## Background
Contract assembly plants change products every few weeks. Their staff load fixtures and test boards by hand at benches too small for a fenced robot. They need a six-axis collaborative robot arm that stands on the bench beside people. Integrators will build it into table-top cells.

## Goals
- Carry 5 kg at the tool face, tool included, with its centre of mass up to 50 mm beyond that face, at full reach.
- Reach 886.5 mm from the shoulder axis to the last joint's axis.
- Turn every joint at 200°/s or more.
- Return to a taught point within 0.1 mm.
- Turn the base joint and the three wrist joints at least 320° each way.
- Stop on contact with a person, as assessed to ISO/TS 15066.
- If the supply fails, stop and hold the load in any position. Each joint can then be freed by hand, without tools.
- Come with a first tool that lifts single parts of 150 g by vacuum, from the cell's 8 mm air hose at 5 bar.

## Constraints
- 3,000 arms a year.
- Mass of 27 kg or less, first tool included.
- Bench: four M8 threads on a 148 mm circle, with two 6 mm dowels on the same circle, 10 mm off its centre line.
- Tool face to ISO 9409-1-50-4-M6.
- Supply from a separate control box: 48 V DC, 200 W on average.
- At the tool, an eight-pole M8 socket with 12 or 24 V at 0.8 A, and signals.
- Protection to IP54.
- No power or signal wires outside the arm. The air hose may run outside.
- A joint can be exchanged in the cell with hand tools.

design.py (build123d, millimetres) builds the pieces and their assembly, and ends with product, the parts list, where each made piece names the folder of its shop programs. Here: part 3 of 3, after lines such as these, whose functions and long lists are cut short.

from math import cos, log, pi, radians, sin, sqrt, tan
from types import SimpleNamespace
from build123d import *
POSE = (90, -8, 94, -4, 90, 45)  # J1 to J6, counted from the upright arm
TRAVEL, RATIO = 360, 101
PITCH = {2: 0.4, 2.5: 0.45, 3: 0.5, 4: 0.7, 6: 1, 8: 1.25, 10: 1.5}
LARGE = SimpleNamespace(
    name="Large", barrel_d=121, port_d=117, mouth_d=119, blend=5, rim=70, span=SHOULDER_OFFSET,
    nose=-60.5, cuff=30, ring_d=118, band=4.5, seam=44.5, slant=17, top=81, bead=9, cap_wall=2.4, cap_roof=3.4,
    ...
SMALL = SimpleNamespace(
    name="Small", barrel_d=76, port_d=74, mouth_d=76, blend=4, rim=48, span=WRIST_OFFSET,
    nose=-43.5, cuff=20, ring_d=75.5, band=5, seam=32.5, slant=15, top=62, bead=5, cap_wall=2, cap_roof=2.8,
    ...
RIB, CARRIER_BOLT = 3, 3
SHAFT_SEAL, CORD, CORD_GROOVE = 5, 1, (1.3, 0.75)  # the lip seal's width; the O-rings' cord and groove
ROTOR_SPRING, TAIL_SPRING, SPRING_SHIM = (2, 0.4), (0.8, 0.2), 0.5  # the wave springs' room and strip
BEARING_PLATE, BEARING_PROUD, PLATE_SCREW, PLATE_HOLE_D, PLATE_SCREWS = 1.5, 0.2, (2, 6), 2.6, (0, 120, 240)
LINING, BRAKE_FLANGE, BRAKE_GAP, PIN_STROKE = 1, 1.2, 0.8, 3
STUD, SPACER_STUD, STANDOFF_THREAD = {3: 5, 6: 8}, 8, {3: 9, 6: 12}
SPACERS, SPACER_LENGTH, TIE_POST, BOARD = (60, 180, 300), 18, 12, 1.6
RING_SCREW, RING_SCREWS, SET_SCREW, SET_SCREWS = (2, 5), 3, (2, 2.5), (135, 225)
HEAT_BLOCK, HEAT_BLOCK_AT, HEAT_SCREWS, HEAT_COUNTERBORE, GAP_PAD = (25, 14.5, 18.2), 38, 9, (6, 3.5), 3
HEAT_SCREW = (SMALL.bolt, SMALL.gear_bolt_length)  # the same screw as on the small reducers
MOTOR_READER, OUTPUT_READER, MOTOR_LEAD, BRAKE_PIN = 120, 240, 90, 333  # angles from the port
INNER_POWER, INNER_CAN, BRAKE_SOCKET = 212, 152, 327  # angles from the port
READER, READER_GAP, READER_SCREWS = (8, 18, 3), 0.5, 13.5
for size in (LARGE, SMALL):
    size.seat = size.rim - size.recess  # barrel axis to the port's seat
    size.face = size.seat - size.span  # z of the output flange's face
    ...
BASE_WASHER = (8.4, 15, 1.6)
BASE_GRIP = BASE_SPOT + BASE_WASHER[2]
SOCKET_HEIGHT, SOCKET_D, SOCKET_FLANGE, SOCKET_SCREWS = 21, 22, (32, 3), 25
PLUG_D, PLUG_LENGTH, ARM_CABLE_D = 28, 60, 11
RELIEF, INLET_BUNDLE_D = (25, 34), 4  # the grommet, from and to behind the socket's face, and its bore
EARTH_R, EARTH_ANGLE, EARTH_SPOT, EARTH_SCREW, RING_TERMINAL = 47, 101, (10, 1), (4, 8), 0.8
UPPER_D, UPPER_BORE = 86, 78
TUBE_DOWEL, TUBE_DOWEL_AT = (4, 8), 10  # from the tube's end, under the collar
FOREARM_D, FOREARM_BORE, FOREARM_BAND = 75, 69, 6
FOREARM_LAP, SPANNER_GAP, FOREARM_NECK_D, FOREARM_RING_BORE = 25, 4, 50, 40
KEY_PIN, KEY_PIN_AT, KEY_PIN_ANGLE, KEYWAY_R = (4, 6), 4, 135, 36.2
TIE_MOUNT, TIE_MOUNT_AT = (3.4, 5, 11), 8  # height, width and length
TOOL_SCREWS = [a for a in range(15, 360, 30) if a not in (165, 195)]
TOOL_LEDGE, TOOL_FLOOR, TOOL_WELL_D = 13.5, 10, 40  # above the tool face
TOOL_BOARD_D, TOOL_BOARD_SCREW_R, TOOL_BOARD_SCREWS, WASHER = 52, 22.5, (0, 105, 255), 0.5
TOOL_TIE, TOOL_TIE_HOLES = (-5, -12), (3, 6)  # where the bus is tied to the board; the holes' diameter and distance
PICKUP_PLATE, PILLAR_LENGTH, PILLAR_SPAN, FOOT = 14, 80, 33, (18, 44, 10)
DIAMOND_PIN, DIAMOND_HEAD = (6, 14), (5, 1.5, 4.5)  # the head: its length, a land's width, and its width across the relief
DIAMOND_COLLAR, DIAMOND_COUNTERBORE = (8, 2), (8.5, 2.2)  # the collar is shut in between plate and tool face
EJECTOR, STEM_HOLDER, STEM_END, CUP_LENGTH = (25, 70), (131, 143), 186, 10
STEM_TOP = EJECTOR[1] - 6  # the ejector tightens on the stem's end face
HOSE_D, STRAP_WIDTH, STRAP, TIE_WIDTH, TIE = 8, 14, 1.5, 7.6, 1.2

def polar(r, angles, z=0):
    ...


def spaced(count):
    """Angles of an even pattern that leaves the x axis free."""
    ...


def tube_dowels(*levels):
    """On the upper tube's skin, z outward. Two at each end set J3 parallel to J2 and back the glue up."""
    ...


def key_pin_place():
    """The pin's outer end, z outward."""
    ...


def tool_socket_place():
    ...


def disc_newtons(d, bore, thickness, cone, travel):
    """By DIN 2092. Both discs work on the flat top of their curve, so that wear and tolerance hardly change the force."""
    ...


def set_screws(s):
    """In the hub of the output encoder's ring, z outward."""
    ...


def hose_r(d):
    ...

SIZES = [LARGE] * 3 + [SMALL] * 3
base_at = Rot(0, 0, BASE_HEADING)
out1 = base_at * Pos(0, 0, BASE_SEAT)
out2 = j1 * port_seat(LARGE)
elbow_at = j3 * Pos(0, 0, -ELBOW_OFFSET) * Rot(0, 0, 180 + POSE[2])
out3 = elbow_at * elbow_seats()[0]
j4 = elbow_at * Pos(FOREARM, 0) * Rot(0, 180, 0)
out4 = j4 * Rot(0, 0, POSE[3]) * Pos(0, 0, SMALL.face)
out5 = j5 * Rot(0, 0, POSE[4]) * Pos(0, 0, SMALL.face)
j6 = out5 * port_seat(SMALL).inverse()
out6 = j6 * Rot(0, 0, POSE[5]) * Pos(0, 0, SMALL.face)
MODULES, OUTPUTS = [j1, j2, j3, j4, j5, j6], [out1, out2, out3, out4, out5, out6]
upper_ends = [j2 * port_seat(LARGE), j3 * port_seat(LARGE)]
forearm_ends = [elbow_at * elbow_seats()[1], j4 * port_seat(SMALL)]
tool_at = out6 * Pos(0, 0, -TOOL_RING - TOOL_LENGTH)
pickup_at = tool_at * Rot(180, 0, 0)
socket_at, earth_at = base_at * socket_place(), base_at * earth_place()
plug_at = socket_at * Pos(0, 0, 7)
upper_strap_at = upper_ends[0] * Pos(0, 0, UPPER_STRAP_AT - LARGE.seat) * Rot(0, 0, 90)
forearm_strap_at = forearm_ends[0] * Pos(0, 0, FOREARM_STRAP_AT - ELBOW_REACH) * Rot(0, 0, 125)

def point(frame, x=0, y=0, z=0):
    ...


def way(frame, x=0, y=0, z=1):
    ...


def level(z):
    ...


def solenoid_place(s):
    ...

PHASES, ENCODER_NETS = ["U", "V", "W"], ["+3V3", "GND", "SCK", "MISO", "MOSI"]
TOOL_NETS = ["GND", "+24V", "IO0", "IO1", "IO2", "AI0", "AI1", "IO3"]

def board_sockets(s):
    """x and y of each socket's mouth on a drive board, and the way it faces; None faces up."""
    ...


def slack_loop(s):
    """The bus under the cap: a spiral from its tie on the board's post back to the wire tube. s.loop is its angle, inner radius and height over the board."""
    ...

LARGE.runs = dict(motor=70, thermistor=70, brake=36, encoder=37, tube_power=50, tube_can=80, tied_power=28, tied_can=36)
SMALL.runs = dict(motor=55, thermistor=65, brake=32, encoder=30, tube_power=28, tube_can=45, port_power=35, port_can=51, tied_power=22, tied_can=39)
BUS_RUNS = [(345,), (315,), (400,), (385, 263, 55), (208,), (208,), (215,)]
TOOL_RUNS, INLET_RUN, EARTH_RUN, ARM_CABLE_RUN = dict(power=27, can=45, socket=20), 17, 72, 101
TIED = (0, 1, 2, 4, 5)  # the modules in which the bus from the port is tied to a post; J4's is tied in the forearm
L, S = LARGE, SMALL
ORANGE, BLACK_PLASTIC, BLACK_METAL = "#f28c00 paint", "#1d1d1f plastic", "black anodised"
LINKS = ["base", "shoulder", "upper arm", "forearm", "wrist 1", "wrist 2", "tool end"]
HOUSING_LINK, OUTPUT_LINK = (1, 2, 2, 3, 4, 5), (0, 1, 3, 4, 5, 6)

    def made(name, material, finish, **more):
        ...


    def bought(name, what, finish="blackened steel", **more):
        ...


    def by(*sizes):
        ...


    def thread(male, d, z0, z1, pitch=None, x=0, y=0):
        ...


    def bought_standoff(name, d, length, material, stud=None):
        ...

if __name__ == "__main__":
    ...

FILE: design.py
    def bought_coupling_screw(name, s, length):
        return bought(name, f"hexagon screw with captive hardened washer, ISO 10644, M{s.bolt} x {length}, class 10.9", material="bolt steel 23MnB4",
                      threads=[thread(True, s.bolt, -PITCH[s.bolt], s.washer[1] - length)])

    def module_pieces(s, gear, motor, grams):
        n, steel = s.name, {"material": "alloy steel 42CrMo4"}
        reducer = f"strain wave reducer, high-torque hat type, ratio 100, size {gear}, with sealed crossed roller bearing"
        coil = f"tubular pull solenoid {s.solenoid[0]} mm, 48 V 2 W, stroke {PIN_STROKE}, with return spring, through rod and knob"
        tail = f"ball bearing {s.tail.bearing} ZZ, {by(s.tail.journal_d, s.tail.bearing_d, s.tail.bearing_width)}"
        clip, rubber = {"material": "spring steel", "flexible": True}, {"finish": "black rubber", "material": "rubber NBR"}
        return {
            **made(f"{n} housing", "aluminium A380", ORANGE),
            **made(f"{n} cap", "PC-ABS V0", BLACK_PLASTIC),
            **made(f"{n} gasket", "foam", "black rubber"),  # closed-cell EPDM
            **made(f"{n} seam band", "rubber NBR", "black rubber"),
            **made(f"{n} sliding ring", "PTFE", BLACK_PLASTIC),
            **made(f"{n} output flange", "aluminium 7075-T6", BLACK_METAL),
            **made(f"{n} motor shaft", "steel C45", "steel"),
            **made(f"{n} brake hub", "steel C45", "blackened steel"),
            **made(f"{n} brake ring", "spring steel", "blackened steel"),
            **made(f"{n} brake plate", "steel DC01", "blackened steel"),
            **made(f"{n} carrier", "aluminium 6061-T6", "aluminium"),
            **made(f"{n} bearing plate", "steel DC01", "blackened steel"),
            **made(f"{n} tube hub", "aluminium 6061-T6", "aluminium"),
            **made(f"{n} wire tube", "aluminium 6061-T6", "aluminium"),
            **made(f"{n} wire bush", "acetal (POM)", "white plastic"),
            **made(f"{n} bridge", "aluminium 6061-T6", BLACK_METAL),
            **made(f"{n} drive board", "FR4", "green plastic"),
            **bought(f"{n} flexspline", reducer, "steel", **steel),
            **bought(f"{n} roller outer ring", reducer, "steel", **steel),
            **bought(f"{n} roller inner ring", reducer, "steel", **steel,
                     threads=[thread(False, s.bolt, s.roller_face, s.roller_face + 8, x=x, y=y) for x, y, _ in polar(s.output_bolt_r, spaced(s.output_bolts))]),
            **bought(f"{n} circular spline", reducer, "steel", **steel),
            **bought(f"{n} wave generator", reducer, "steel", **steel),
            **bought(f"{n} stator", motor, "copper", material="electrical steel M270-35A", grams=grams["stator"]),
            **bought(f"{n} rotor", motor, "steel", material="steel C45", grams=grams["rotor"]),
            **bought(f"{n} bearing inner", f"BEARING {s.bearing}", "steel"),
            **bought(f"{n} bearing outer", f"BEARING {s.bearing}", "steel"),
            **bought(f"{n} bearing spring", f"wave spring washer for a {s.bearing_d} mm bearing, {s.preload} N at {ROTOR_SPRING[0]} mm, 3.5 mm free", **clip),
            **bought(f"{n} spring shim", f"shim ring {by(*s.shim, SPRING_SHIM)}", "steel", material="spring steel"),
            **bought(f"{n} tail bearing inner", tail, "steel", material="bearing steel 100Cr6"),
            **bought(f"{n} tail bearing outer", tail, "steel", material="bearing steel 100Cr6"),
            **bought(f"{n} tail spring", f"wave spring washer for a {s.tail.bearing_d} mm bearing, 10 N", **clip),
            **bought(f"{n} brake spring", f"disc spring {by(*s.disc[:3])}, cone {s.disc[3]}, {disc_newtons(*s.disc, s.disc_travel):.0f} N", **clip),
            **bought(f"{n} brake lining", f"friction disc for a torque limiter {by(*s.lining, LINING)}, friction 0.35", "dark grey plastic", material="phenolic laminate"),
            **bought(f"{n} snap ring", f"snap ring for a bore {by(s.bearing_d, s.stop_ring[1])}", **clip),
            **bought(f"{n} brake circlip", f"circlip DIN 471 {by(s.hub_d, s.hub_clip[1])}", **clip),
            **bought(f"{n} shaft seal", f"shaft lip seal {by(s.journal_d, s.bearing_d, SHAFT_SEAL)}", **rubber),
            **bought(f"{n} output seal", f"shaft lip seal {by(*s.cam_seal)}", **rubber),
            **bought(f"{n} brim O-ring", f"ORING {s.brim_seal_d}x{CORD}", **rubber),
            **bought(f"{n} flange O-ring", f"ORING {s.spline_pilot_d}x{CORD}", **rubber),
            **bought(f"{n} solenoid", coil, "nickel", material="mild steel S235", grams=grams["solenoid"], threads=[thread(True, s.solenoid[2], 0, -s.plate - s.spigot)]),
            **bought(f"{n} brake pin", coil, "steel", material="hardened shaft steel"),
            **bought(f"{n} motor encoder ring", f"magnetic encoder ring {by(s.encoder_d, s.shaft_bore)} with hub and screw flange, 17 bit",
                     "dark grey plastic", material="aluminium 6061-T6", grams=grams["ring"]),
            **bought(f"{n} output encoder ring", f"magnetic encoder ring {by(s.encoder_d, s.tail.journal_d)} with hub, absolute, 20 bit",
                     "dark grey plastic", material="aluminium 6061-T6", grams=grams["ring"],
                     threads=[thread(False, SET_SCREW[0], 0, 0) | {"from": point(place), "to": point(place, z=-SET_SCREW[1])} for place in set_screws(s)]),
            **bought(f"{n} cam screw", "ISO4762 M{}x{}".format(*s.cam_screw)),
            **bought(f"{n} reducer screw", f"ISO4762 M{s.bolt}x{s.gear_bolt_length}"),
            **bought(f"{n} flange screw", f"ISO4762 M{s.bolt}x{s.output_bolt_length}"),
            **bought(f"{n} carrier screw", f"ISO4762 M{CARRIER_BOLT}x{s.carrier_screw_length}"),
            **bought_coupling_screw(f"{n} coupling screw", s, s.bolt_length),
            **bought(f"{n} locating screw", f"ISO7380 M{s.locator}x{s.locator_length}"),
            **bought_standoff(f"{n} standoff", 3, s.standoff_length, "brass C360"),
        }

    def every(name, count, first=1):
        return [f"{name}-{first + i}" for i in range(count)]

    def own(k, name, count=1):
        """Module k's copies of a piece of its size."""
        return every(f"{SIZES[k].name} {name}", count, k % 3 * count + 1)

    def one(k, name):
        return own(k, name)[0]

    def some(k, *names):
        return [one(k, name) for name in names]

    def shared(k, name, count=1):
        """Module k's copies of a piece that both sizes use."""
        return every(name, count, k * count + 1)

    def on_cap(k, name):
        return every(name, len(SIZES[k].standoffs), 1 + sum(len(s.standoffs) for s in SIZES[:k]))

    def tie_post(k):
        return [f"Tie post-{TIED.index(k) + 1}"] if k in TIED else []

    def loop_post(k):
        return f"Tie post-{len(TIED) + k + 1}"

    def heat_path(k):
        return [shared(k, "Heat block"), shared(k, "Heat block screw", 2), shared(k, "Thermal pad")] if SIZES[k] is LARGE else []

    def bushes(k):
        """In the tube's hub, and in the bridge."""
        return [f"{SIZES[k].name} wire bush-{k % 3 + first}" for first in (1, 4)]

    # The couplings' screws: at the six outputs, then at the forearm's two ends
    couplings = [every("Large coupling screw", 14), every("Port coupling screw", 14), every("Large coupling screw", 14, 15),
                 *(every("Small coupling screw", 10, first) for first in range(1, 50, 10))]
    pickup = ["Pickup plate-1", "Pickup dowel-1", *every("Pickup screw", 4), *every("Pickup pillar", 2), "Pickup foot-1",
              *every("Foot screw", 2), "Suction stem-1", "Ejector-1", "Suction cup-1"]
    bodies = {link: [] for link in LINKS}
    bodies["upper arm"] += ["Upper tube-1", *every("Upper ring", 2), *every("Upper ring screw", 28), *every("Large locating screw", 2, 4),
                            *every("Tube dowel", 4), *every("Collar half", 4), *every("Collar screw", 4), "Rating label-1", "Upper strap-1"]
    bodies["forearm"] += ["Elbow-1", "Forearm tube-1", *every("Forearm ring", 2), *every("Forearm band", 2), *every("Tie mount", 2), *every("Key pin", 2),
                          *couplings[6], *couplings[7], *every("Small locating screw", 2, 4), "Forearm strap-1", "Cable tie-1"]
    bodies["tool end"] += ["Tool ring-1", "Tool flange-1", "Tool board-1", "Tool socket-1", "Socket cap-1",
                           *every("Tool ring screw", len(TOOL_SCREWS)), *every("Tool board screw", 3), *every("Board washer", 3), *pickup]
    joins = [*([end, "Upper tube-1", "glue"] for end in every("Upper ring", 2)), *([end, "Forearm tube-1", "glue"] for end in every("Forearm ring", 2)),
             *([half, "Upper tube-1", "clamp"] for half in every("Collar half", 4)), ["Rating label-1", "Upper tube-1", "glue"],
             ["Upper strap-1", "Upper tube-1", "tie"], ["Forearm strap-1", "Forearm tube-1", "tie"], ["Cable tie-1", "Forearm tube-1", "tie"],
             *([mount, end, "glue"] for mount, end in zip(every("Tie mount", 2), every("Forearm ring", 2))),
             *([pin, f"Upper ring-{i // 2 + 1}", "press"] for i, pin in enumerate(every("Tube dowel", 4))),
             *([pin, end, "press"] for pin, end in zip(every("Key pin", 2), every("Forearm ring", 2))),
             *([pad, block, "glue"] for pad, block in zip(every("Thermal pad", 3), every("Heat block", 3))),  # self-adhesive
             ["Base grommet-1", "Base-1", "press"], ["Pickup dowel-1", "Pickup plate-1", "press"], ["Suction cup-1", "Suction stem-1", "press"]]
    axes, inner_joints, couples, drives = [], [], [], []
    for k, (s, frame) in enumerate(zip(SIZES, MODULES)):
        name, fixed, output = f"J{k + 1}", LINKS[HOUSING_LINK[k]], LINKS[OUTPUT_LINK[k]]
        hub_bush, bridge_bush = bushes(k)
        bodies[fixed] += [*some(k, "housing", "cap", "gasket", "seam band", "flexspline", "brim O-ring", "roller outer ring", "snap ring", "shaft seal", "bearing spring",
                                "spring shim", "stator", "solenoid", "carrier", "bearing plate", "tail bearing outer", "tail spring", "bridge", "drive board"),
                          bridge_bush, *shared(k, "Bearing plate screw", len(PLATE_SCREWS)), *own(k, "bearing outer", 2), *own(k, "reducer screw", s.ribs), *own(k, "carrier screw", 4),
                          *own(k, "standoff", len(s.standoffs)), *on_cap(k, "Cap washer"), *on_cap(k, "Cap screw"),
                          *shared(k, "Motor encoder head"), *shared(k, "Output encoder head"), *shared(k, "Encoder screw", 4),
                          *shared(k, "Board spacer", 3), *shared(k, "Board screw", 2), loop_post(k), *tie_post(k), *sum(heat_path(k), [])]
        bodies[output] += [*some(k, "output flange", "flange O-ring", "output seal", "sliding ring", "roller inner ring", "circular spline", "tube hub",
                                 "wire tube", "output encoder ring", "tail bearing inner", "locating screw"),
                           *own(k, "flange screw", s.output_bolts), *couplings[k], hub_bush, *shared(k, "Hub screw", 4), *shared(k, "Ring set screw", 2)]
        bodies[f"{name} rotor"] = [*some(k, "motor shaft", "rotor", "wave generator", "brake hub", "brake plate", "brake spring", "brake circlip", "motor encoder ring"),
                                   *own(k, "brake lining", 2), *own(k, "bearing inner", 2), *own(k, "cam screw", s.cam_screws), *shared(k, "Ring screw", RING_SCREWS)]
        bodies |= {f"{name} {piece}": some(k, piece) for piece in ("brake pin", "brake ring")}
        # The seam band is stretched over its lip, and circlip and snap ring spring into grooves
        joins += [[*some(k, a, b), how] for a, b, how in (
            ("stator", "housing", "glue"), ("shaft seal", "housing", "press"), ("output seal", "output flange", "press"), ("rotor", "motor shaft", "glue"),
            ("brake hub", "motor shaft", "press"), ("wire tube", "tube hub", "press"), ("tail bearing inner", "wire tube", "press"),
            ("seam band", "housing", "press"), ("snap ring", "housing", "clamp"), ("brake circlip", "brake hub", "clamp"))]
        joins += [[bush, seat, "press"] for bush, seat in zip(bushes(k), some(k, "tube hub", "bridge"))]
        joins += [[inner, one(k, "motor shaft"), "press"] for inner in own(k, "bearing inner", 2)]
        joins += [[lining, back, "glue"] for lining, back in zip(own(k, "brake lining", 2), some(k, "brake hub", "brake plate"))]
        # Each module turns 360 degrees each way. Folded right back at J3, the wrist would meet the shoulder: the controller keeps the links apart
        axes.append({"name": name, "type": "hinge", "on": LINKS[k], "moves": LINKS[k + 1], "at": point(frame, z=s.roller_face + s.roller_width / 2), "axis": way(frame),
                     "range": [-TRAVEL - POSE[k], TRAVEL - POSE[k]]})
        inner_joints += [{"name": f"{name} rotor", "type": "hinge", "on": fixed, "moves": f"{name} rotor", "at": point(frame), "axis": way(frame)},
                         {"name": f"{name} brake", "type": "slide", "on": fixed, "moves": f"{name} brake pin",
                          "at": point(frame * solenoid_place(s)), "axis": way(frame, z=-1),
                          "range": [0, PIN_STROKE], "holds_by": some(k, "solenoid", "brake pin")},  # the coil holds it in, the return spring out
                         {"name": f"{name} brake slip", "type": "hinge", "on": f"{name} rotor", "moves": f"{name} brake ring",
                          "at": point(frame, z=s.star), "axis": way(frame),
                          "holds_by": [own(k, "brake lining", 2)[1], one(k, "brake ring")]}]
        couples.append({"follows": f"{name} rotor", "drive": name, "ratio": RATIO if fixed == LINKS[k] else -RATIO,
                        "between": some(k, "wave generator", "circular spline" if fixed == LINKS[k] else "flexspline"), "unit": True})
        drives.append({"joint": name, "by": some(k, "stator", "rotor"), "rated": s.rated, "peak": s.peak, "speed": s.speed, "brake": True})

    def put(copies, frame, side=(0, 0, 1), travel=120):
        return {"put": [copies] if isinstance(copies, str) else copies, "from": way(frame, *side), "travel": travel}

    FRONT, OUTWARD = (0, 0, -1), (1, 0, 0)

    def start_screws(k, seat):
        return put(couplings[k], seat, travel=30)

    def twist_on(group, s, seat, side, locator, band_copy):
        """Heads and washers pass through the keyholes, a short twist seats them, and the locating screw keeps the angle."""
        # The screws stand loose until then. With the sliding ring pushed back into the band's place, an open-ended torque wrench tightens them
        # through the 3.5 mm gap. Then the band, which waited on the barrel, is stretched into its place. The tightening is no step of its own
        return [{**put(f"@{group}", seat, side, 40), "turn": {"at": point(seat), "axis": way(seat, *side), "angle": -s.twist}}, put(locator, seat, OUTWARD, 20),
                {"put": [band_copy], "in_place": "opened"}]

    def fit_board(k):
        return [put(copies, MODULES[k], travel=160) for copies in (one(k, "drive board"), shared(k, "Board screw", 2), loop_post(k))]

    def build_module(k, *port_steps):
        s, f, name = SIZES[k], MODULES[k], f"J{k + 1}"
        front, rear = zip(own(k, "bearing inner", 2), own(k, "bearing outer", 2))
        linings = own(k, "brake lining", 2)
        from_cap = lambda *steps: [put(copies, f, travel=160) for copies in steps]
        from_output = lambda *steps: [put(copies, f, FRONT, 160) for copies in steps]
        return [
            {"group": f"{name} brake", "steps": [
                {"put": some(k, "brake hub")}, *from_output(linings[0], one(k, "brake ring"), linings[1], *some(k, "brake plate", "brake spring", "brake circlip"))]},
            {"group": f"{name} carrier", "steps": [
                {"put": some(k, "carrier")}, *from_output(list(rear), one(k, "bearing plate"), shared(k, "Bearing plate screw", len(PLATE_SCREWS)))]},
            # The shaft stands with its front end on the anvil while a sleeve on the rear bearing's inner ring presses the carrier home.
            {"group": f"{name} shaft", "steps": [
                {"put": some(k, "motor shaft")}, *from_output(list(front)), *from_cap(one(k, "rotor"), f"@{name} brake", f"@{name} carrier")]},
            {"group": f"{name} bridge", "steps": [{"put": some(k, "bridge")}, *from_cap(bushes(k)[1])]},
            {"group": f"{name} flange", "steps": [{"put": some(k, "output flange")}, *from_cap(*some(k, "output seal", "flange O-ring"))]},
            {"group": f"{name} tube", "steps": [{"put": some(k, "tube hub")}, *from_cap(one(k, "wire tube")), *from_output(bushes(k)[0])]},
            {"group": name, "steps": [
                {"put": some(k, "housing")},
                *from_output(*some(k, "snap ring", "shaft seal")),
                *from_cap(*some(k, "stator", "spring shim", "bearing spring"), f"@{name} shaft", own(k, "carrier screw", 4),
                          one(k, "motor encoder ring"), shared(k, "Ring screw", RING_SCREWS)),
                *from_output(one(k, "brim O-ring"), some(k, "flexspline", "roller outer ring", "roller inner ring", "circular spline", "wave generator"),
                             own(k, "reducer screw", s.ribs), own(k, "cam screw", s.cam_screws), f"@{name} flange", own(k, "flange screw", s.output_bolts),
                             one(k, "sliding ring"), f"@{name} tube", shared(k, "Hub screw", 4)),
                *from_cap(one(k, "output encoder ring")),
                *(put(copy, f * place, travel=15) for copy, place in zip(shared(k, "Ring set screw", 2), set_screws(s))),
                *from_cap(some(k, "tail bearing inner", "tail bearing outer"), one(k, "tail spring"), f"@{name} bridge", shared(k, "Board spacer", 3),
                          shared(k, "Motor encoder head") + shared(k, "Output encoder head"), shared(k, "Encoder screw", 4), some(k, "solenoid", "brake pin"),
                          *heat_path(k), own(k, "standoff", len(s.standoffs)), *tie_post(k)),
                *(fit_board(k) if k != 2 else []), *port_steps]},  # J3's board waits until the upper arm's bus is tied under it
        ]

    def screw_ring(i):
        """The ring goes on its module before the tube does, so that a straight driver reaches the screws."""
        end = upper_ends[i]
        return [put(f"Upper ring-{i + 1}", end), put(every("Upper ring screw", 14, 14 * i + 1), end), put(f"Large locating screw-{i + 4}", end, OUTWARD, 20)]

    def pin_tube(i):
        return [put(copy, upper_ends[i] * place, travel=30) for copy, place in zip(every("Tube dowel", 2, 2 * i + 1), tube_dowels(0))]

    def close_collar(end, first):
        halves, screws, sides = every("Collar half", 2, first), every("Collar screw", 2, first), ((0, 1, 0), (0, -1, 0))
        return [put(copy, end, side, 80) for pair in (halves, screws) for copy, side in zip(pair, sides)]

    # Every screw in metal goes in with thread locker, which also seals the through holes; those of reducers and couplings are of class 10.9 or higher.
    # Sealing compound lies under the base cover, both sockets, the tool ring and the upper rings. Neither is a piece or a step
    order = [
        {"put": ["Base-1"]}, put("Base socket-1", socket_at), put(every("Socket screw", 4), socket_at), put("Earth screw-1", earth_at), start_screws(0, out1),
        *build_module(0, start_screws(1, out2)), *twist_on("J1", L, out1, (0, 0, 1), *some(0, "locating screw", "seam band")),
        {"put": ["Base grommet-1"], "path": [way(socket_at, z=-20), [0, 0, -60]]}, put("Base cover-1", base_at, FRONT, 30), put(every("Cover screw", 4), base_at, FRONT, 30),
        *({"put": [copy], "path": [[0, 0, 42], way(base_at * Rot(0, 0, a), 120, 0, 0)]} for name in ("Base washer", "Base bolt") for copy, a in zip(every(name, 4), spaced(4))),
        *build_module(1, *screw_ring(0)), *twist_on("J2", L, out2, (0, 0, 1), *some(1, "locating screw", "seam band")),
        put("Upper tube-1", upper_ends[0]), *pin_tube(0),
        *build_module(2, *screw_ring(1)), put("@J3", upper_ends[1], FRONT), *pin_tube(1), *fit_board(2),
        {"group": "elbow", "steps": [{"put": ["Elbow-1"]}, start_screws(2, out3), start_screws(6, forearm_ends[0])]},
        *twist_on("elbow", L, out3, FRONT, *some(2, "locating screw", "seam band")),
        *({"group": f"forearm ring {i}", "steps": [{"put": [f"Forearm ring-{i}"]}, put(f"Key pin-{i}", end * key_pin_place()), put(f"Tie mount-{i}", end, FRONT)]}
          for i, end in enumerate(forearm_ends, 1)),
        {"group": "forearm", "steps": [{"put": ["Forearm tube-1"]}, *(put(f"@forearm ring {i}", end, FRONT) for i, end in enumerate(forearm_ends, 1))]},
        *twist_on("forearm", S, forearm_ends[0], (0, 0, 1), "Small locating screw-4", "Forearm band-1"),
        *build_module(3, start_screws(7, forearm_ends[1])), *twist_on("J4", S, forearm_ends[1], FRONT, "Small locating screw-5", "Forearm band-2"),
        *build_module(4, start_screws(3, out4)), *twist_on("J5", S, out4, FRONT, *some(3, "locating screw", "seam band")),
        *build_module(5, start_screws(4, out5)), *twist_on("J6", S, out5, FRONT, *some(4, "locating screw", "seam band")),
        {"group": "tool end", "steps": [
            {"put": ["Tool flange-1"]}, put(every("Board washer", 3), out6), put("Tool board-1", out6), put(every("Tool board screw", 3), out6),
            put("Tool socket-1", out6, (-1, 0, 0)), put("Socket cap-1", out6, (-1, 0, 0)),
            put("Tool ring-1", out6), put(every("Tool ring screw", len(TOOL_SCREWS)), out6), start_screws(5, out6)]},
        *twist_on("tool end", S, out6, FRONT, *some(5, "locating screw", "seam band")),
        *(put(copies, MODULES[k], travel=60) for k in range(6) for copies in (*some(k, "gasket", "cap"), on_cap(k, "Cap washer"), on_cap(k, "Cap screw"))),
        *close_collar(upper_ends[0], 1), *close_collar(upper_ends[1], 3), put("Rating label-1", upper_ends[0], (-1, 0, 0), 40), put("Base plug-1", socket_at),
        {"group": "pickup plate", "steps": [{"put": ["Pickup plate-1"]}, put("Pickup dowel-1", pickup_at, FRONT)]},
        put("@pickup plate", pickup_at), put(every("Pickup screw", 4), pickup_at), put(every("Pickup pillar", 2), pickup_at),
        {"group": "stem", "steps": [{"put": ["Pickup foot-1"]}, put("Suction stem-1", pickup_at), put("Ejector-1", pickup_at, FRONT), put("Suction cup-1", pickup_at)]},
        put("@stem", pickup_at), put(every("Foot screw", 2), pickup_at),
        {"put": ["Upper strap-1", "Forearm strap-1", "Cable tie-1"], "in_place": "wound"},
    ]

    def on_board(k, ref, **more):
        return {"board": one(k, "drive board"), "ref": ref, **more}

    def lead(k, name, unit, ref, start, out, row, via, wires, pitch, **more):
        """The wires that a bought unit comes with, to their socket on the drive board."""
        return {"name": f"J{k + 1} {name} lead", "after": unit,
                "ends": {"unit": {"on": unit, "by": "lead", "at": start, "out": out, "row": row, "pitch": pitch}, "plug": on_board(k, ref, after=one(k, "drive board"), **more)},
                "runs": [["unit", SIZES[k].runs[name.split()[-1]], *via, "plug"]],
                "wires": [[net, f"unit.{pin}", f"plug.{pin}", wire, amps] for pin, (net, wire, amps) in enumerate(wires, 1)]}

    def module_leads(k):
        s, f = SIZES[k], MODULES[k]
        motor, coil, edge, keyed = f * Rot(0, 0, MOTOR_LEAD), f * solenoid_place(s), s.board_d / 2 + 1, "each lead reaches only its own socket"
        phases = [(net, f"{s.motor_wire} silicone {colour}", s.motor_amps) for net, colour in zip(PHASES, ("yellow", "red", "blue"))]
        winding, pitch, beside = motor * Pos(s.stator_d / 2 - 2.2, 0, s.stack[1] + s.end_turns / 2), 3.5 if s is LARGE else 2.5, s.window[0] / 2 - 1.2
        leads = [
            lead(k, "motor", one(k, "stator"), "J5", point(winding), way(motor, 1, 0, 0), way(motor, 0, -1, 0),
                 [point(motor, s.channel_r, 0, s.deck), point(motor, edge - s.motor_notch / 2, 0, s.board)], phases, pitch),
            lead(k, "thermistor", one(k, "stator"), "J9", point(winding, -0.4, beside), way(motor, 1, 0, 0), way(motor),
                 [point(motor, s.channel_r, beside, s.deck), point(motor, edge - 1.5, s.window[0], s.board)],
                 [("T_MOTOR", "AWG30 PTFE white", 0.001), ("GND", "AWG30 PTFE black", 0.001)], 1, keyed=keyed),
            lead(k, "brake", one(k, "solenoid"), "J6", point(coil, s.solenoid[0] / 2, 0, 10), way(coil, 1, 0, 0), way(coil, 0, 1, 0),
                 [point(f * Rot(0, 0, BRAKE_SOCKET), edge, 0, s.board)], [("COIL", "AWG30 PTFE red", 0.05), ("BRAKE", "AWG30 PTFE black", 0.05)], 1, keyed=keyed)]
        for name, angle, select in (("motor encoder", MOTOR_READER, "CS_MOTOR"), ("output encoder", OUTPUT_READER, "CS_OUTPUT")):
            head = f * Rot(0, 0, angle) * level(s.deck)
            cores = [(net, f"AWG30 PTFE {colour}", 0.05) for net, colour in zip([*ENCODER_NETS, select], ("red", "black", "yellow", "green", "blue", "white"))]
            leads.append(lead(k, name, f"{name.capitalize()} head-{k + 1}", "J7" if angle == MOTOR_READER else "J8",
                              point(head, s.reader_r + READER[0] / 2, 0, 4.5), way(head, 1, 0, 0), way(head, 0, -1, 0), [point(head, edge - 1, 0, 13)], cores, 1, keyed=keyed))
        return leads

    def bus_side(k, side, plugged):
        """A bus harness's branch to module k's board, through its wire tube or its port. The trunk goes on from the hold 'Jk'."""
        s, f, name = SIZES[k], MODULES[k], f"J{k + 1}"
        power, can = ("J2", "J4") if side == "tube" else ("J1", "J3")
        ends = {f"{name} power": on_board(k, power, out=way(f * Rot(0, 0, board_sockets(s)[power][2]), 1, 0, 0), after=plugged),
                f"{name} can": on_board(k, can, keyed="both CAN sockets carry the same nets", after=plugged)}
        hold, mouth = {"at": point(f, s.channel_r, 0, s.deck - 2), "body": LINKS[HOUSING_LINK[k]]}, []
        if side == "tube":
            tie, *loop = (f * place for place in slack_loop(s))
            hold = {"tie": loop_post(k), "at": point(tie), "along": way(tie, 0, 1, 0), "after": plugged}
            mouth = [*map(point, loop), *(point(f, z=z) for z in (s.deck + s.bridge_top, 0, s.face))]
        if side == "tied":
            hold = {"tie": tie_post(k)[0], "at": point(f, s.post_r + 3 + s.bundle_d / 2, 0, s.deck + TIE_POST - 4)}
        runs = [[name, s.runs[f"{side}_power"], f"{name} power"], twisted(name, s.runs[f"{side}_can"], f"{name} can")]
        return SimpleNamespace(name=name, ends=ends, holds={name: {"along": way(f)} | hold}, runs=runs, pins=[f"{end}.{pin}" for end in ends for pin in (1, 2)],
                               plus="ONWARD>+48V" if s is SMALL and side == "tube" else "+48V", mouth=mouth)

    def twisted(*via):
        return {"via": list(via), "cover": "twisted"}

    def bus(k, a, b, after):
        """Fine-stranded robot wire: red and black for 48 V, blue and white for CAN. It is twisted only where it lies still."""
        # Through a joint the four wires lie loose side by side, slide in both bushes and go on in a slack loop under the cap. They are tied with the joint
        # in the middle of its range: one turn each way is 1150 degrees a metre at most in the large joints and 1730 in the small, under 60% of what each wire bears.
        wire, amps, lengths = SIZES[max(k - 1, 0)].bus_wire, SIZES[k].bus_amps if k < 6 else 1, BUS_RUNS[k]
        wires = [(a.plus, f"{wire} PTFE flex red", amps), ("GND", f"{wire} PTFE flex black", amps), ("CANH", "AWG26 PTFE flex white", 0.05),
                 ("CANL", "AWG26 PTFE flex blue", 0.05)]
        trunk, holds = [[a.name, lengths[0], *a.mouth, *b.mouth[::-1], b.name]], {}
        if k == 2:  # Fixed nowhere inside the tube: it is tied in J2, a draw cord brings it through J3's window as the tube closes, and it is tied there.
            windows = [point(end, L.window[1] / 2) for end in upper_ends]
            trunk = [twisted(a.name, lengths[0], *windows, b.name)]
        if k == 3:  # drawn through the forearm and tied in both its mouths before it is coupled, though listed after it
            trunk, holds = [[a.name, lengths[0], *a.mouth, "near"], twisted("near", lengths[1], "far"), twisted("far", lengths[2], b.name)], forearm_ties
        return {"name": f"Bus {a.name} to {b.name}", "after": after, "ends": a.ends | b.ends, "runs": a.runs + trunk + b.runs, "holds": a.holds | holds | b.holds,
                "wires": [[net, start, end, size, load] for (net, size, load), start, end in zip(wires, a.pins, b.pins)]
                + [["PE", "socket.3", "earth.1", f"{wire} PTFE flex green-yellow"]] * (a is inlet)}

    inlet = SimpleNamespace(name="base", runs=[twisted("socket", INLET_RUN, "base"), ["base", EARTH_RUN, "earth"]], plus="+48V", mouth=[],
                            pins=[f"socket.{pin}" for pin in (1, 2, 4, 5)],
                            holds={"base": {"by": "Base grommet-1", "at": point(socket_at, z=2.5 - RELIEF[1]), "along": way(socket_at), "after": "Base grommet-1"}},
                            ends={"socket": {"on": "Base socket-1", "by": "lead", "at": point(socket_at, z=-14), "out": way(socket_at, z=-1), "row": way(socket_at, 0, 1, 0), "pitch": 4},
                                  "earth": {"on": "Earth screw-1", "by": f"ring M{EARTH_SCREW[0]}", "at": point(earth_at), "out": way(earth_at, 1, 0, 0), "row": way(earth_at),
                                            "after": "Earth screw-1"}})
    tool_board_at = tool_at * level(TOOL_LEDGE + WASHER + BOARD)
    outlet = SimpleNamespace(name="tool", runs=[["tool", TOOL_RUNS["power"], "power"], twisted("tool", TOOL_RUNS["can"], point(tool_board_at, 10, -4, 10), "can")],
                             pins=["power.1", "power.2", "can.1", "can.2"], mouth=[point(tool_board_at, -11, -7, 7)],
                             holds={"tool": {"tie": "Tool board-1", "at": point(tool_board_at, *TOOL_TIE, S.bundle_d / 2 + 0.1), "along": way(tool_at, 1, 0, 0)}},
                             ends={end: {"board": "Tool board-1", "ref": ref} for end, ref in (("power", "J1"), ("can", "J2"))})
    forearm_ties = {name: {"tie": mount, "at": point(end, TIE_MOUNT[0] + 2 - FOREARM_RING_BORE / 2, 0, TIE_MOUNT_AT), "along": way(end), "after": mount}
                    for name, mount, end in zip(("near", "far"), every("Tie mount", 2), forearm_ends)}
    # A harness is tied into the piece that a joint's output is coupled to, and threaded through that joint's wire tube as the two go together.
    by_tube = [bus_side(k, "tube", one(k, "locating screw") if k != 2 else "Small locating screw-5") for k in range(6)]
    tied = {k: bus_side(k, "tied", one(k, "drive board")) for k in TIED}
    tied[2].holds["J3"]["after"] = "Tube dowel-4"
    harnesses = [
        *(harness for k in range(6) for harness in module_leads(k)),
        bus(0, inlet, by_tube[0], "Base socket-1"),
        bus(1, tied[0], by_tube[1], *tie_post(0)),
        bus(2, tied[1], tied[2], *tie_post(1)),
        bus(3, by_tube[2], bus_side(3, "port", "Small locating screw-5"), "Small locating screw-5"),
        *(bus(k, by_tube[k - 1], tied[k], *tie_post(k)) for k in (4, 5)),
        bus(6, by_tube[5], outlet, "Tool board-1"),
        {"name": "Tool socket lead", "after": "Tool socket-1",
         "ends": {"socket": {"on": "Tool socket-1", "by": "lead", "at": point(tool_at * tool_socket_place(), z=-9),
                             "out": way(tool_at, 1, 0, 0), "row": way(tool_at, 0, -1, 0), "pitch": 0.8},
                  "plug": {"board": "Tool board-1", "ref": "J3", "fitted_in_place": True}},
         "runs": [["socket", TOOL_RUNS["socket"], "plug"]],
         "wires": [[net, f"socket.{pin}", f"plug.{pin}", f"AWG30 PTFE {colour}", 0.8 if pin < 3 else 0.1]
                   for pin, (net, colour) in enumerate(zip(TOOL_NETS, ("white", "brown", "green", "yellow", "grey", "pink", "blue", "red")), 1)]},
        {"name": "Arm cable", "after": "Base plug-1",  # it goes on to the control box
         "ends": {"plug": {"on": "Base socket-1", "drawn": "Base plug-1", "by": "M23 6", "at": point(plug_at, z=PLUG_LENGTH), "out": way(plug_at)},
                  "box": {"by": "open", "at": point(base_at, -236, -40, ARM_CABLE_D / 2 + 0.5), "out": [0, 1, 0]}},
         "runs": [["plug", ARM_CABLE_RUN, "box"]],
         "cables": [{"kind": "5x2.5 screened robot cable", "d": ARM_CABLE_D, "from": "plug", "to": "box",
                     "cores": [["+48V", "1", "1", "red", L.bus_amps], ["GND", "2", "2", "black", L.bus_amps], ["PE", "3", "3", "green-yellow", 0],
                               ["CANH", "4", "4", "white 0.34 mm2", 0.05], ["CANL", "5", "5", "blue 0.34 mm2", 0.05]]}]}]

    # The cell's air hose, PU 8 x 5.5 at 5 bar, is strapped along the outside and pushed into the ejector.
    hose = [["base", [-79, -186, HOSE_D / 2], [-0.2, 1, 0.6]],
            ["upper arm", point(upper_strap_at, 66, 3, -82), way(upper_strap_at, -0.15)],
            ["upper arm", point(upper_strap_at, hose_r(UPPER_D)), way(upper_strap_at)],
            ["upper arm", point(upper_strap_at, 31, 59, 178), way(upper_strap_at, -0.2, 0.6)],
            ["forearm", point(elbow_at, -28, 52, 8), way(elbow_at, 0.2, -0.7, -0.7)],
            ["forearm", point(elbow_at, -3, 7, -34), way(elbow_at, 0.7, -0.8, -0.3)],
            ["forearm", point(elbow_at, 58, -41, -16), way(elbow_at, 0.8, -0.3, 0.6)],
            ["forearm", point(forearm_strap_at, hose_r(FOREARM_D)), way(forearm_strap_at)],
            ["forearm", point(elbow_at, 215, -42, 30), way(elbow_at, 1, 0, 0.2)],
            ["wrist 1", point(j4, -20, -45, -52), way(j4, -1, 0, 0)],
            ["wrist 2", point(j6, -30, 32, 82), way(j6, -1, -1, 0)],
            ["wrist 2", point(j6, -48, -32, 10), way(j6, 0.1, -0.2, -1)],
            ["tool end", point(pickup_at, -20, 0, EJECTOR[0] + 15), way(pickup_at, 1, 0, 0)]]

    product = {
        "name": "Six-axis collaborative robot arm, 5 kg",
        "yearly": 3000,
        "pieces": {
            **module_pieces(L, "25, 140 Nm mean, 204 Nm peak, 369 Nm momentary", "frameless brushless motor 85 x 26, 48 V, 1.8 Nm at 14 A, peak 2.9 Nm at 23 A, 3800 rpm, with thermistor",
                            {"stator": 820, "rotor": 260, "solenoid": 24, "ring": 15}),
            **module_pieces(S, "14, 14 Nm mean, 36 Nm peak, 70 Nm momentary", "frameless brushless motor 50 x 16, 48 V, 0.35 Nm at 3 A, peak 0.5 Nm at 4.3 A, 4000 rpm, with thermistor",
                            {"stator": 175, "rotor": 55, "solenoid": 9, "ring": 6}),
            **made("Base", "aluminium A356", "#1d1d1f paint"),
            **made("Heat block", "aluminium 6061-T6", "aluminium"),
            **made("Base cover", "aluminium 5052-H32", "aluminium"),
            **made("Upper tube", "aluminium 6061-T6", ORANGE),
            **made("Upper ring", "aluminium 6061-T6", "aluminium"),
            **made("Collar half", "PC-ABS", BLACK_PLASTIC),
            **made("Elbow", "aluminium A356", ORANGE),
            **made("Forearm tube", "aluminium 6061-T6", ORANGE),
            **made("Forearm ring", "aluminium 7075-T6", BLACK_METAL),
            **made("Forearm band", "rubber NBR", "black rubber"),
            **made("Tool ring", "aluminium 6061-T6", BLACK_METAL),
            **made("Tool flange", "aluminium 6061-T6", BLACK_METAL),
            **made("Tool board", "FR4", "green plastic"),
            **made("Pickup plate", "aluminium 6061-T6", "aluminium"),
            **made("Pickup foot", "aluminium 6061-T6", "aluminium", threads=[thread(False, 10, 0, FOOT[2], 1)]),
            **bought("Motor encoder head", "magnetic encoder read head, 3.3 V, SPI, 17 bit, with lead", BLACK_PLASTIC, material="PBT-GF30", grams=3),
            **bought("Output encoder head", "magnetic encoder read head, 3.3 V, SPI, absolute, 20 bit, with lead", BLACK_PLASTIC, material="PBT-GF30", grams=4),
            **bought("Base socket", "M23 flange socket, 6 poles, 28 A, with crimped leads", "nickel", material="brass C360", grams=60, threads=[thread(True, 23, 7, 16, 1)]),
            **bought("Base grommet", f"slit cable grommet for a {SOCKET_D} mm hole", "grey rubber", material="silicone"),
            **bought("Base plug", "M23 cable plug, 6 poles, 28 A", "nickel", material="brass C360", grams=110, threads=[thread(False, 23, 0, 9, 1)]),
            **bought("Tool socket", "M8 panel socket, 8 poles, with leads", "nickel", material="brass C360", grams=7,
                     threads=[thread(True, 8, 0, -9, 1), thread(True, 8, 1.5, 8.5, 1)]),
            **bought("Socket cap", "knurled screw cap for an M8 socket", "nickel", material="brass C360", threads=[thread(False, 8, 0, 7.8, 1)]),
            **bought("Rating label", "self-adhesive polyester label", "#c9ced8 plastic", material="PET"),
            **bought("Upper strap", "hook-and-loop strap 14 x 350", "black fabric", material="fabric"),
            **bought("Forearm strap", "hook-and-loop strap 14 x 300", "black fabric", material="fabric"),
            **bought("Cable tie", f"cable tie {TIE_WIDTH} x 300", "white plastic", material="PA6", flexible=True),
            **bought("Tie mount", "self-adhesive cable tie mount for curved faces", "white plastic", material="PA6"),
            **bought("Suction stem", "suction cup stem M10 x 1 with filter", "nickel", material="brass C360", grams=55,
                     threads=[thread(True, 10, STEM_TOP, PICKUP_PLATE + PILLAR_LENGTH + FOOT[2], 1)]),
            **bought("Ejector", "vacuum ejector, 0.5 mm nozzle, for 8 mm hose", "brass", material="brass C360", grams=40,
                     threads=[thread(False, 10, EJECTOR[1], STEM_TOP, 1)]),
            **bought("Suction cup", "suction cup 11 mm", "grey rubber", material="silicone"),
            **bought_standoff("Board spacer", 3, SPACER_LENGTH, "brass C360", SPACER_STUD),
            **bought_standoff("Tie post", 3, TIE_POST, "brass C360", SPACER_STUD),
            **bought_standoff("Pickup pillar", 6, PILLAR_LENGTH, "aluminium 6061-T6"),
            **bought("Base bolt", "socket head screw M8, class 12.9", material="alloy steel 42CrMo4", threads=[thread(True, 8, -7, -BASE_GRIP)], hosted=True),
            **bought("Base washer", f"small washer ISO 7092, {by(*BASE_WASHER)}", "zinc steel", material="steel C45"),
            **bought("Thermal pad", f"soft thermal gap pad {by(*HEAT_BLOCK[:2], GAP_PAD)}, insulating, 5 W/mK", "grey rubber", material="silicone"),
            **bought("Earth screw", "ISO4762 M{}x{}".format(*EARTH_SCREW), "stainless steel"),
            **bought("Ring screw", "ISO4762 M{}x{}".format(*RING_SCREW), "stainless steel"),
            **bought("Ring set screw", "ISO4026 M{}x{}".format(*SET_SCREW), "stainless steel"),
            **bought("Tube dowel", "ISO2338 {}x{}".format(*TUBE_DOWEL), "steel"),
            **bought("Key pin", "ISO2338 {}x{}".format(*KEY_PIN), "steel"),
            **bought("Heat block screw", "ISO4762 M{}x{}".format(*HEAT_SCREW)),
            **bought("Cover screw", "ISO7380 M3x6"),
            **bought("Socket screw", "ISO7380 M3x8", "stainless steel"),
            **bought("Encoder screw", "ISO4762 M2x6"),
            **bought("Board screw", "ISO7380 M3x6", "stainless steel"),
            **bought("Cap washer", f"nylon sealing washer 3 x 6 x {WASHER}", BLACK_PLASTIC, material="PA6"),
            **bought("Cap screw", "ISO4762 M3x8"),
            **bought("Hub screw", "ISO10642 M2x5", "stainless steel"),
            **bought("Bearing plate screw", "ISO10642 M{}x{}".format(*PLATE_SCREW)),
            **bought_coupling_screw("Port coupling screw", L, L.port_bolt_length),
            **bought("Upper ring screw", f"ISO4762 M{L.bolt}x{L.port_bolt_length}"),
            **bought("Collar screw", "TAPPING 2.2x9.5"),
            **bought("Tool ring screw", "ISO10642 M2.5x10", "stainless steel"),
            **bought("Tool board screw", "ISO7380 M2.5x6", "stainless steel"),
            **bought("Board washer", "NYLON M2.5", "white plastic"),

            **bought("Pickup dowel", f"diamond locating pin {by(*DIAMOND_PIN)}, with a collar {by(*DIAMOND_COLLAR)}, head {DIAMOND_HEAD[0]} long", "steel", material="hardened shaft steel"),
            **bought("Pickup screw", "ISO4762 M6x20"),
            **bought("Foot screw", "ISO7380 M6x20", "stainless steel"),
        },
        "bodies": bodies,
        "joins": joins,
        "joints": axes + inner_joints,
        "couples": couples,
        "drives": drives,
        "tools": [{"on": "Tool flange-1", "at": point(tool_at), "payload_kg": 5}],
        # Supply: 48 V, 8 A (42 A for a fraction of a second), earth and the CAN pair come from the control box by the base socket. The box ties 0 V to earth, and
        #   holds a slow 10 A fuse, the braking resistor and the stop circuit, which slows the arm, then cuts the 48 V: every brake pin drops.
        #   If the supply fails, each drive lives on its motor's back voltage, brakes with it, and only then lets its pin go.
        # Bus: seven four-wire harnesses chain the six drive boards and the tool board. Each wrist board passes 48 V on through a 5 A fuse.
        #   The CAN pair ends on 120 ohms in the box and on the tool board.
        # Each drive board: 48 V to the motor by three half bridges (J5; large 14 A, 23 A peak; small 3 A, 4.3 A peak) and to the brake solenoid by a 0.25 A fuse
        #   and a switch (J6, 0.04 A); 12 V for the gate drivers; 3.3 V for the controller, CAN, both encoders (J7 motor, J8 output) and the thermistors of
        #   winding (J9) and bridge. At power-up the output encoder tells which turn the motor is in, and the motor's encoder gives the fine angle;
        #   the box keeps each joint's last angle and zero, and asks for a check if a joint has moved since.
        # Tool board: 0, 12 or 24 V at 0.8 A, four channels in or out and two analogue inputs at the tool socket (J3); 3.3 V for its controller.
        "harnesses": harnesses,
        "cables": [{"d": HOSE_D, "finish": "black rubber", "through": hose}],
        "order": order,
        "show": [
            {"move": {"J1": 45, "J2": 24, "J3": 12, "J4": 36}, "seconds": 1.2},
            {"move": {"J2": 0, "J3": 0, "J4": 0}, "seconds": 0.8},
            {"move": {"J1": 0, "J2": 10, "J3": -35, "J4": -25, "J5": -50, "J6": -45}, "seconds": 1.2},
            {"move": {"J1": -40, "J2": 42, "J3": -14, "J4": 28, "J5": 0, "J6": -90}, "seconds": 1.3},
            {"move": {"J1": 0, "J2": 0, "J3": 0, "J4": 0, "J6": 0}, "seconds": 1.4},
            {"move": {f"J{k + 1} brake": PIN_STROKE for k in range(6)}, "seconds": 0.3},
        ],
        "stands": False,
        "part_of": "table-top robot cell",
        "mounted": ["Base-1"],
        "spec": {"grams": 24400, "volts": 48, "watts": 200, "ip": 54, "mates": [["Tool flange-1", "PCD 50"], ["Base-1", "PCD 148"]],
                 "flows": [{"of": "air", "bar": 0.8, "in": point(pickup_at, z=STEM_END + 5), "out": point(pickup_at, z=EJECTOR[0] + 2), "bore": 2}]},
                 # a vacuum of 0.8 bar
    }
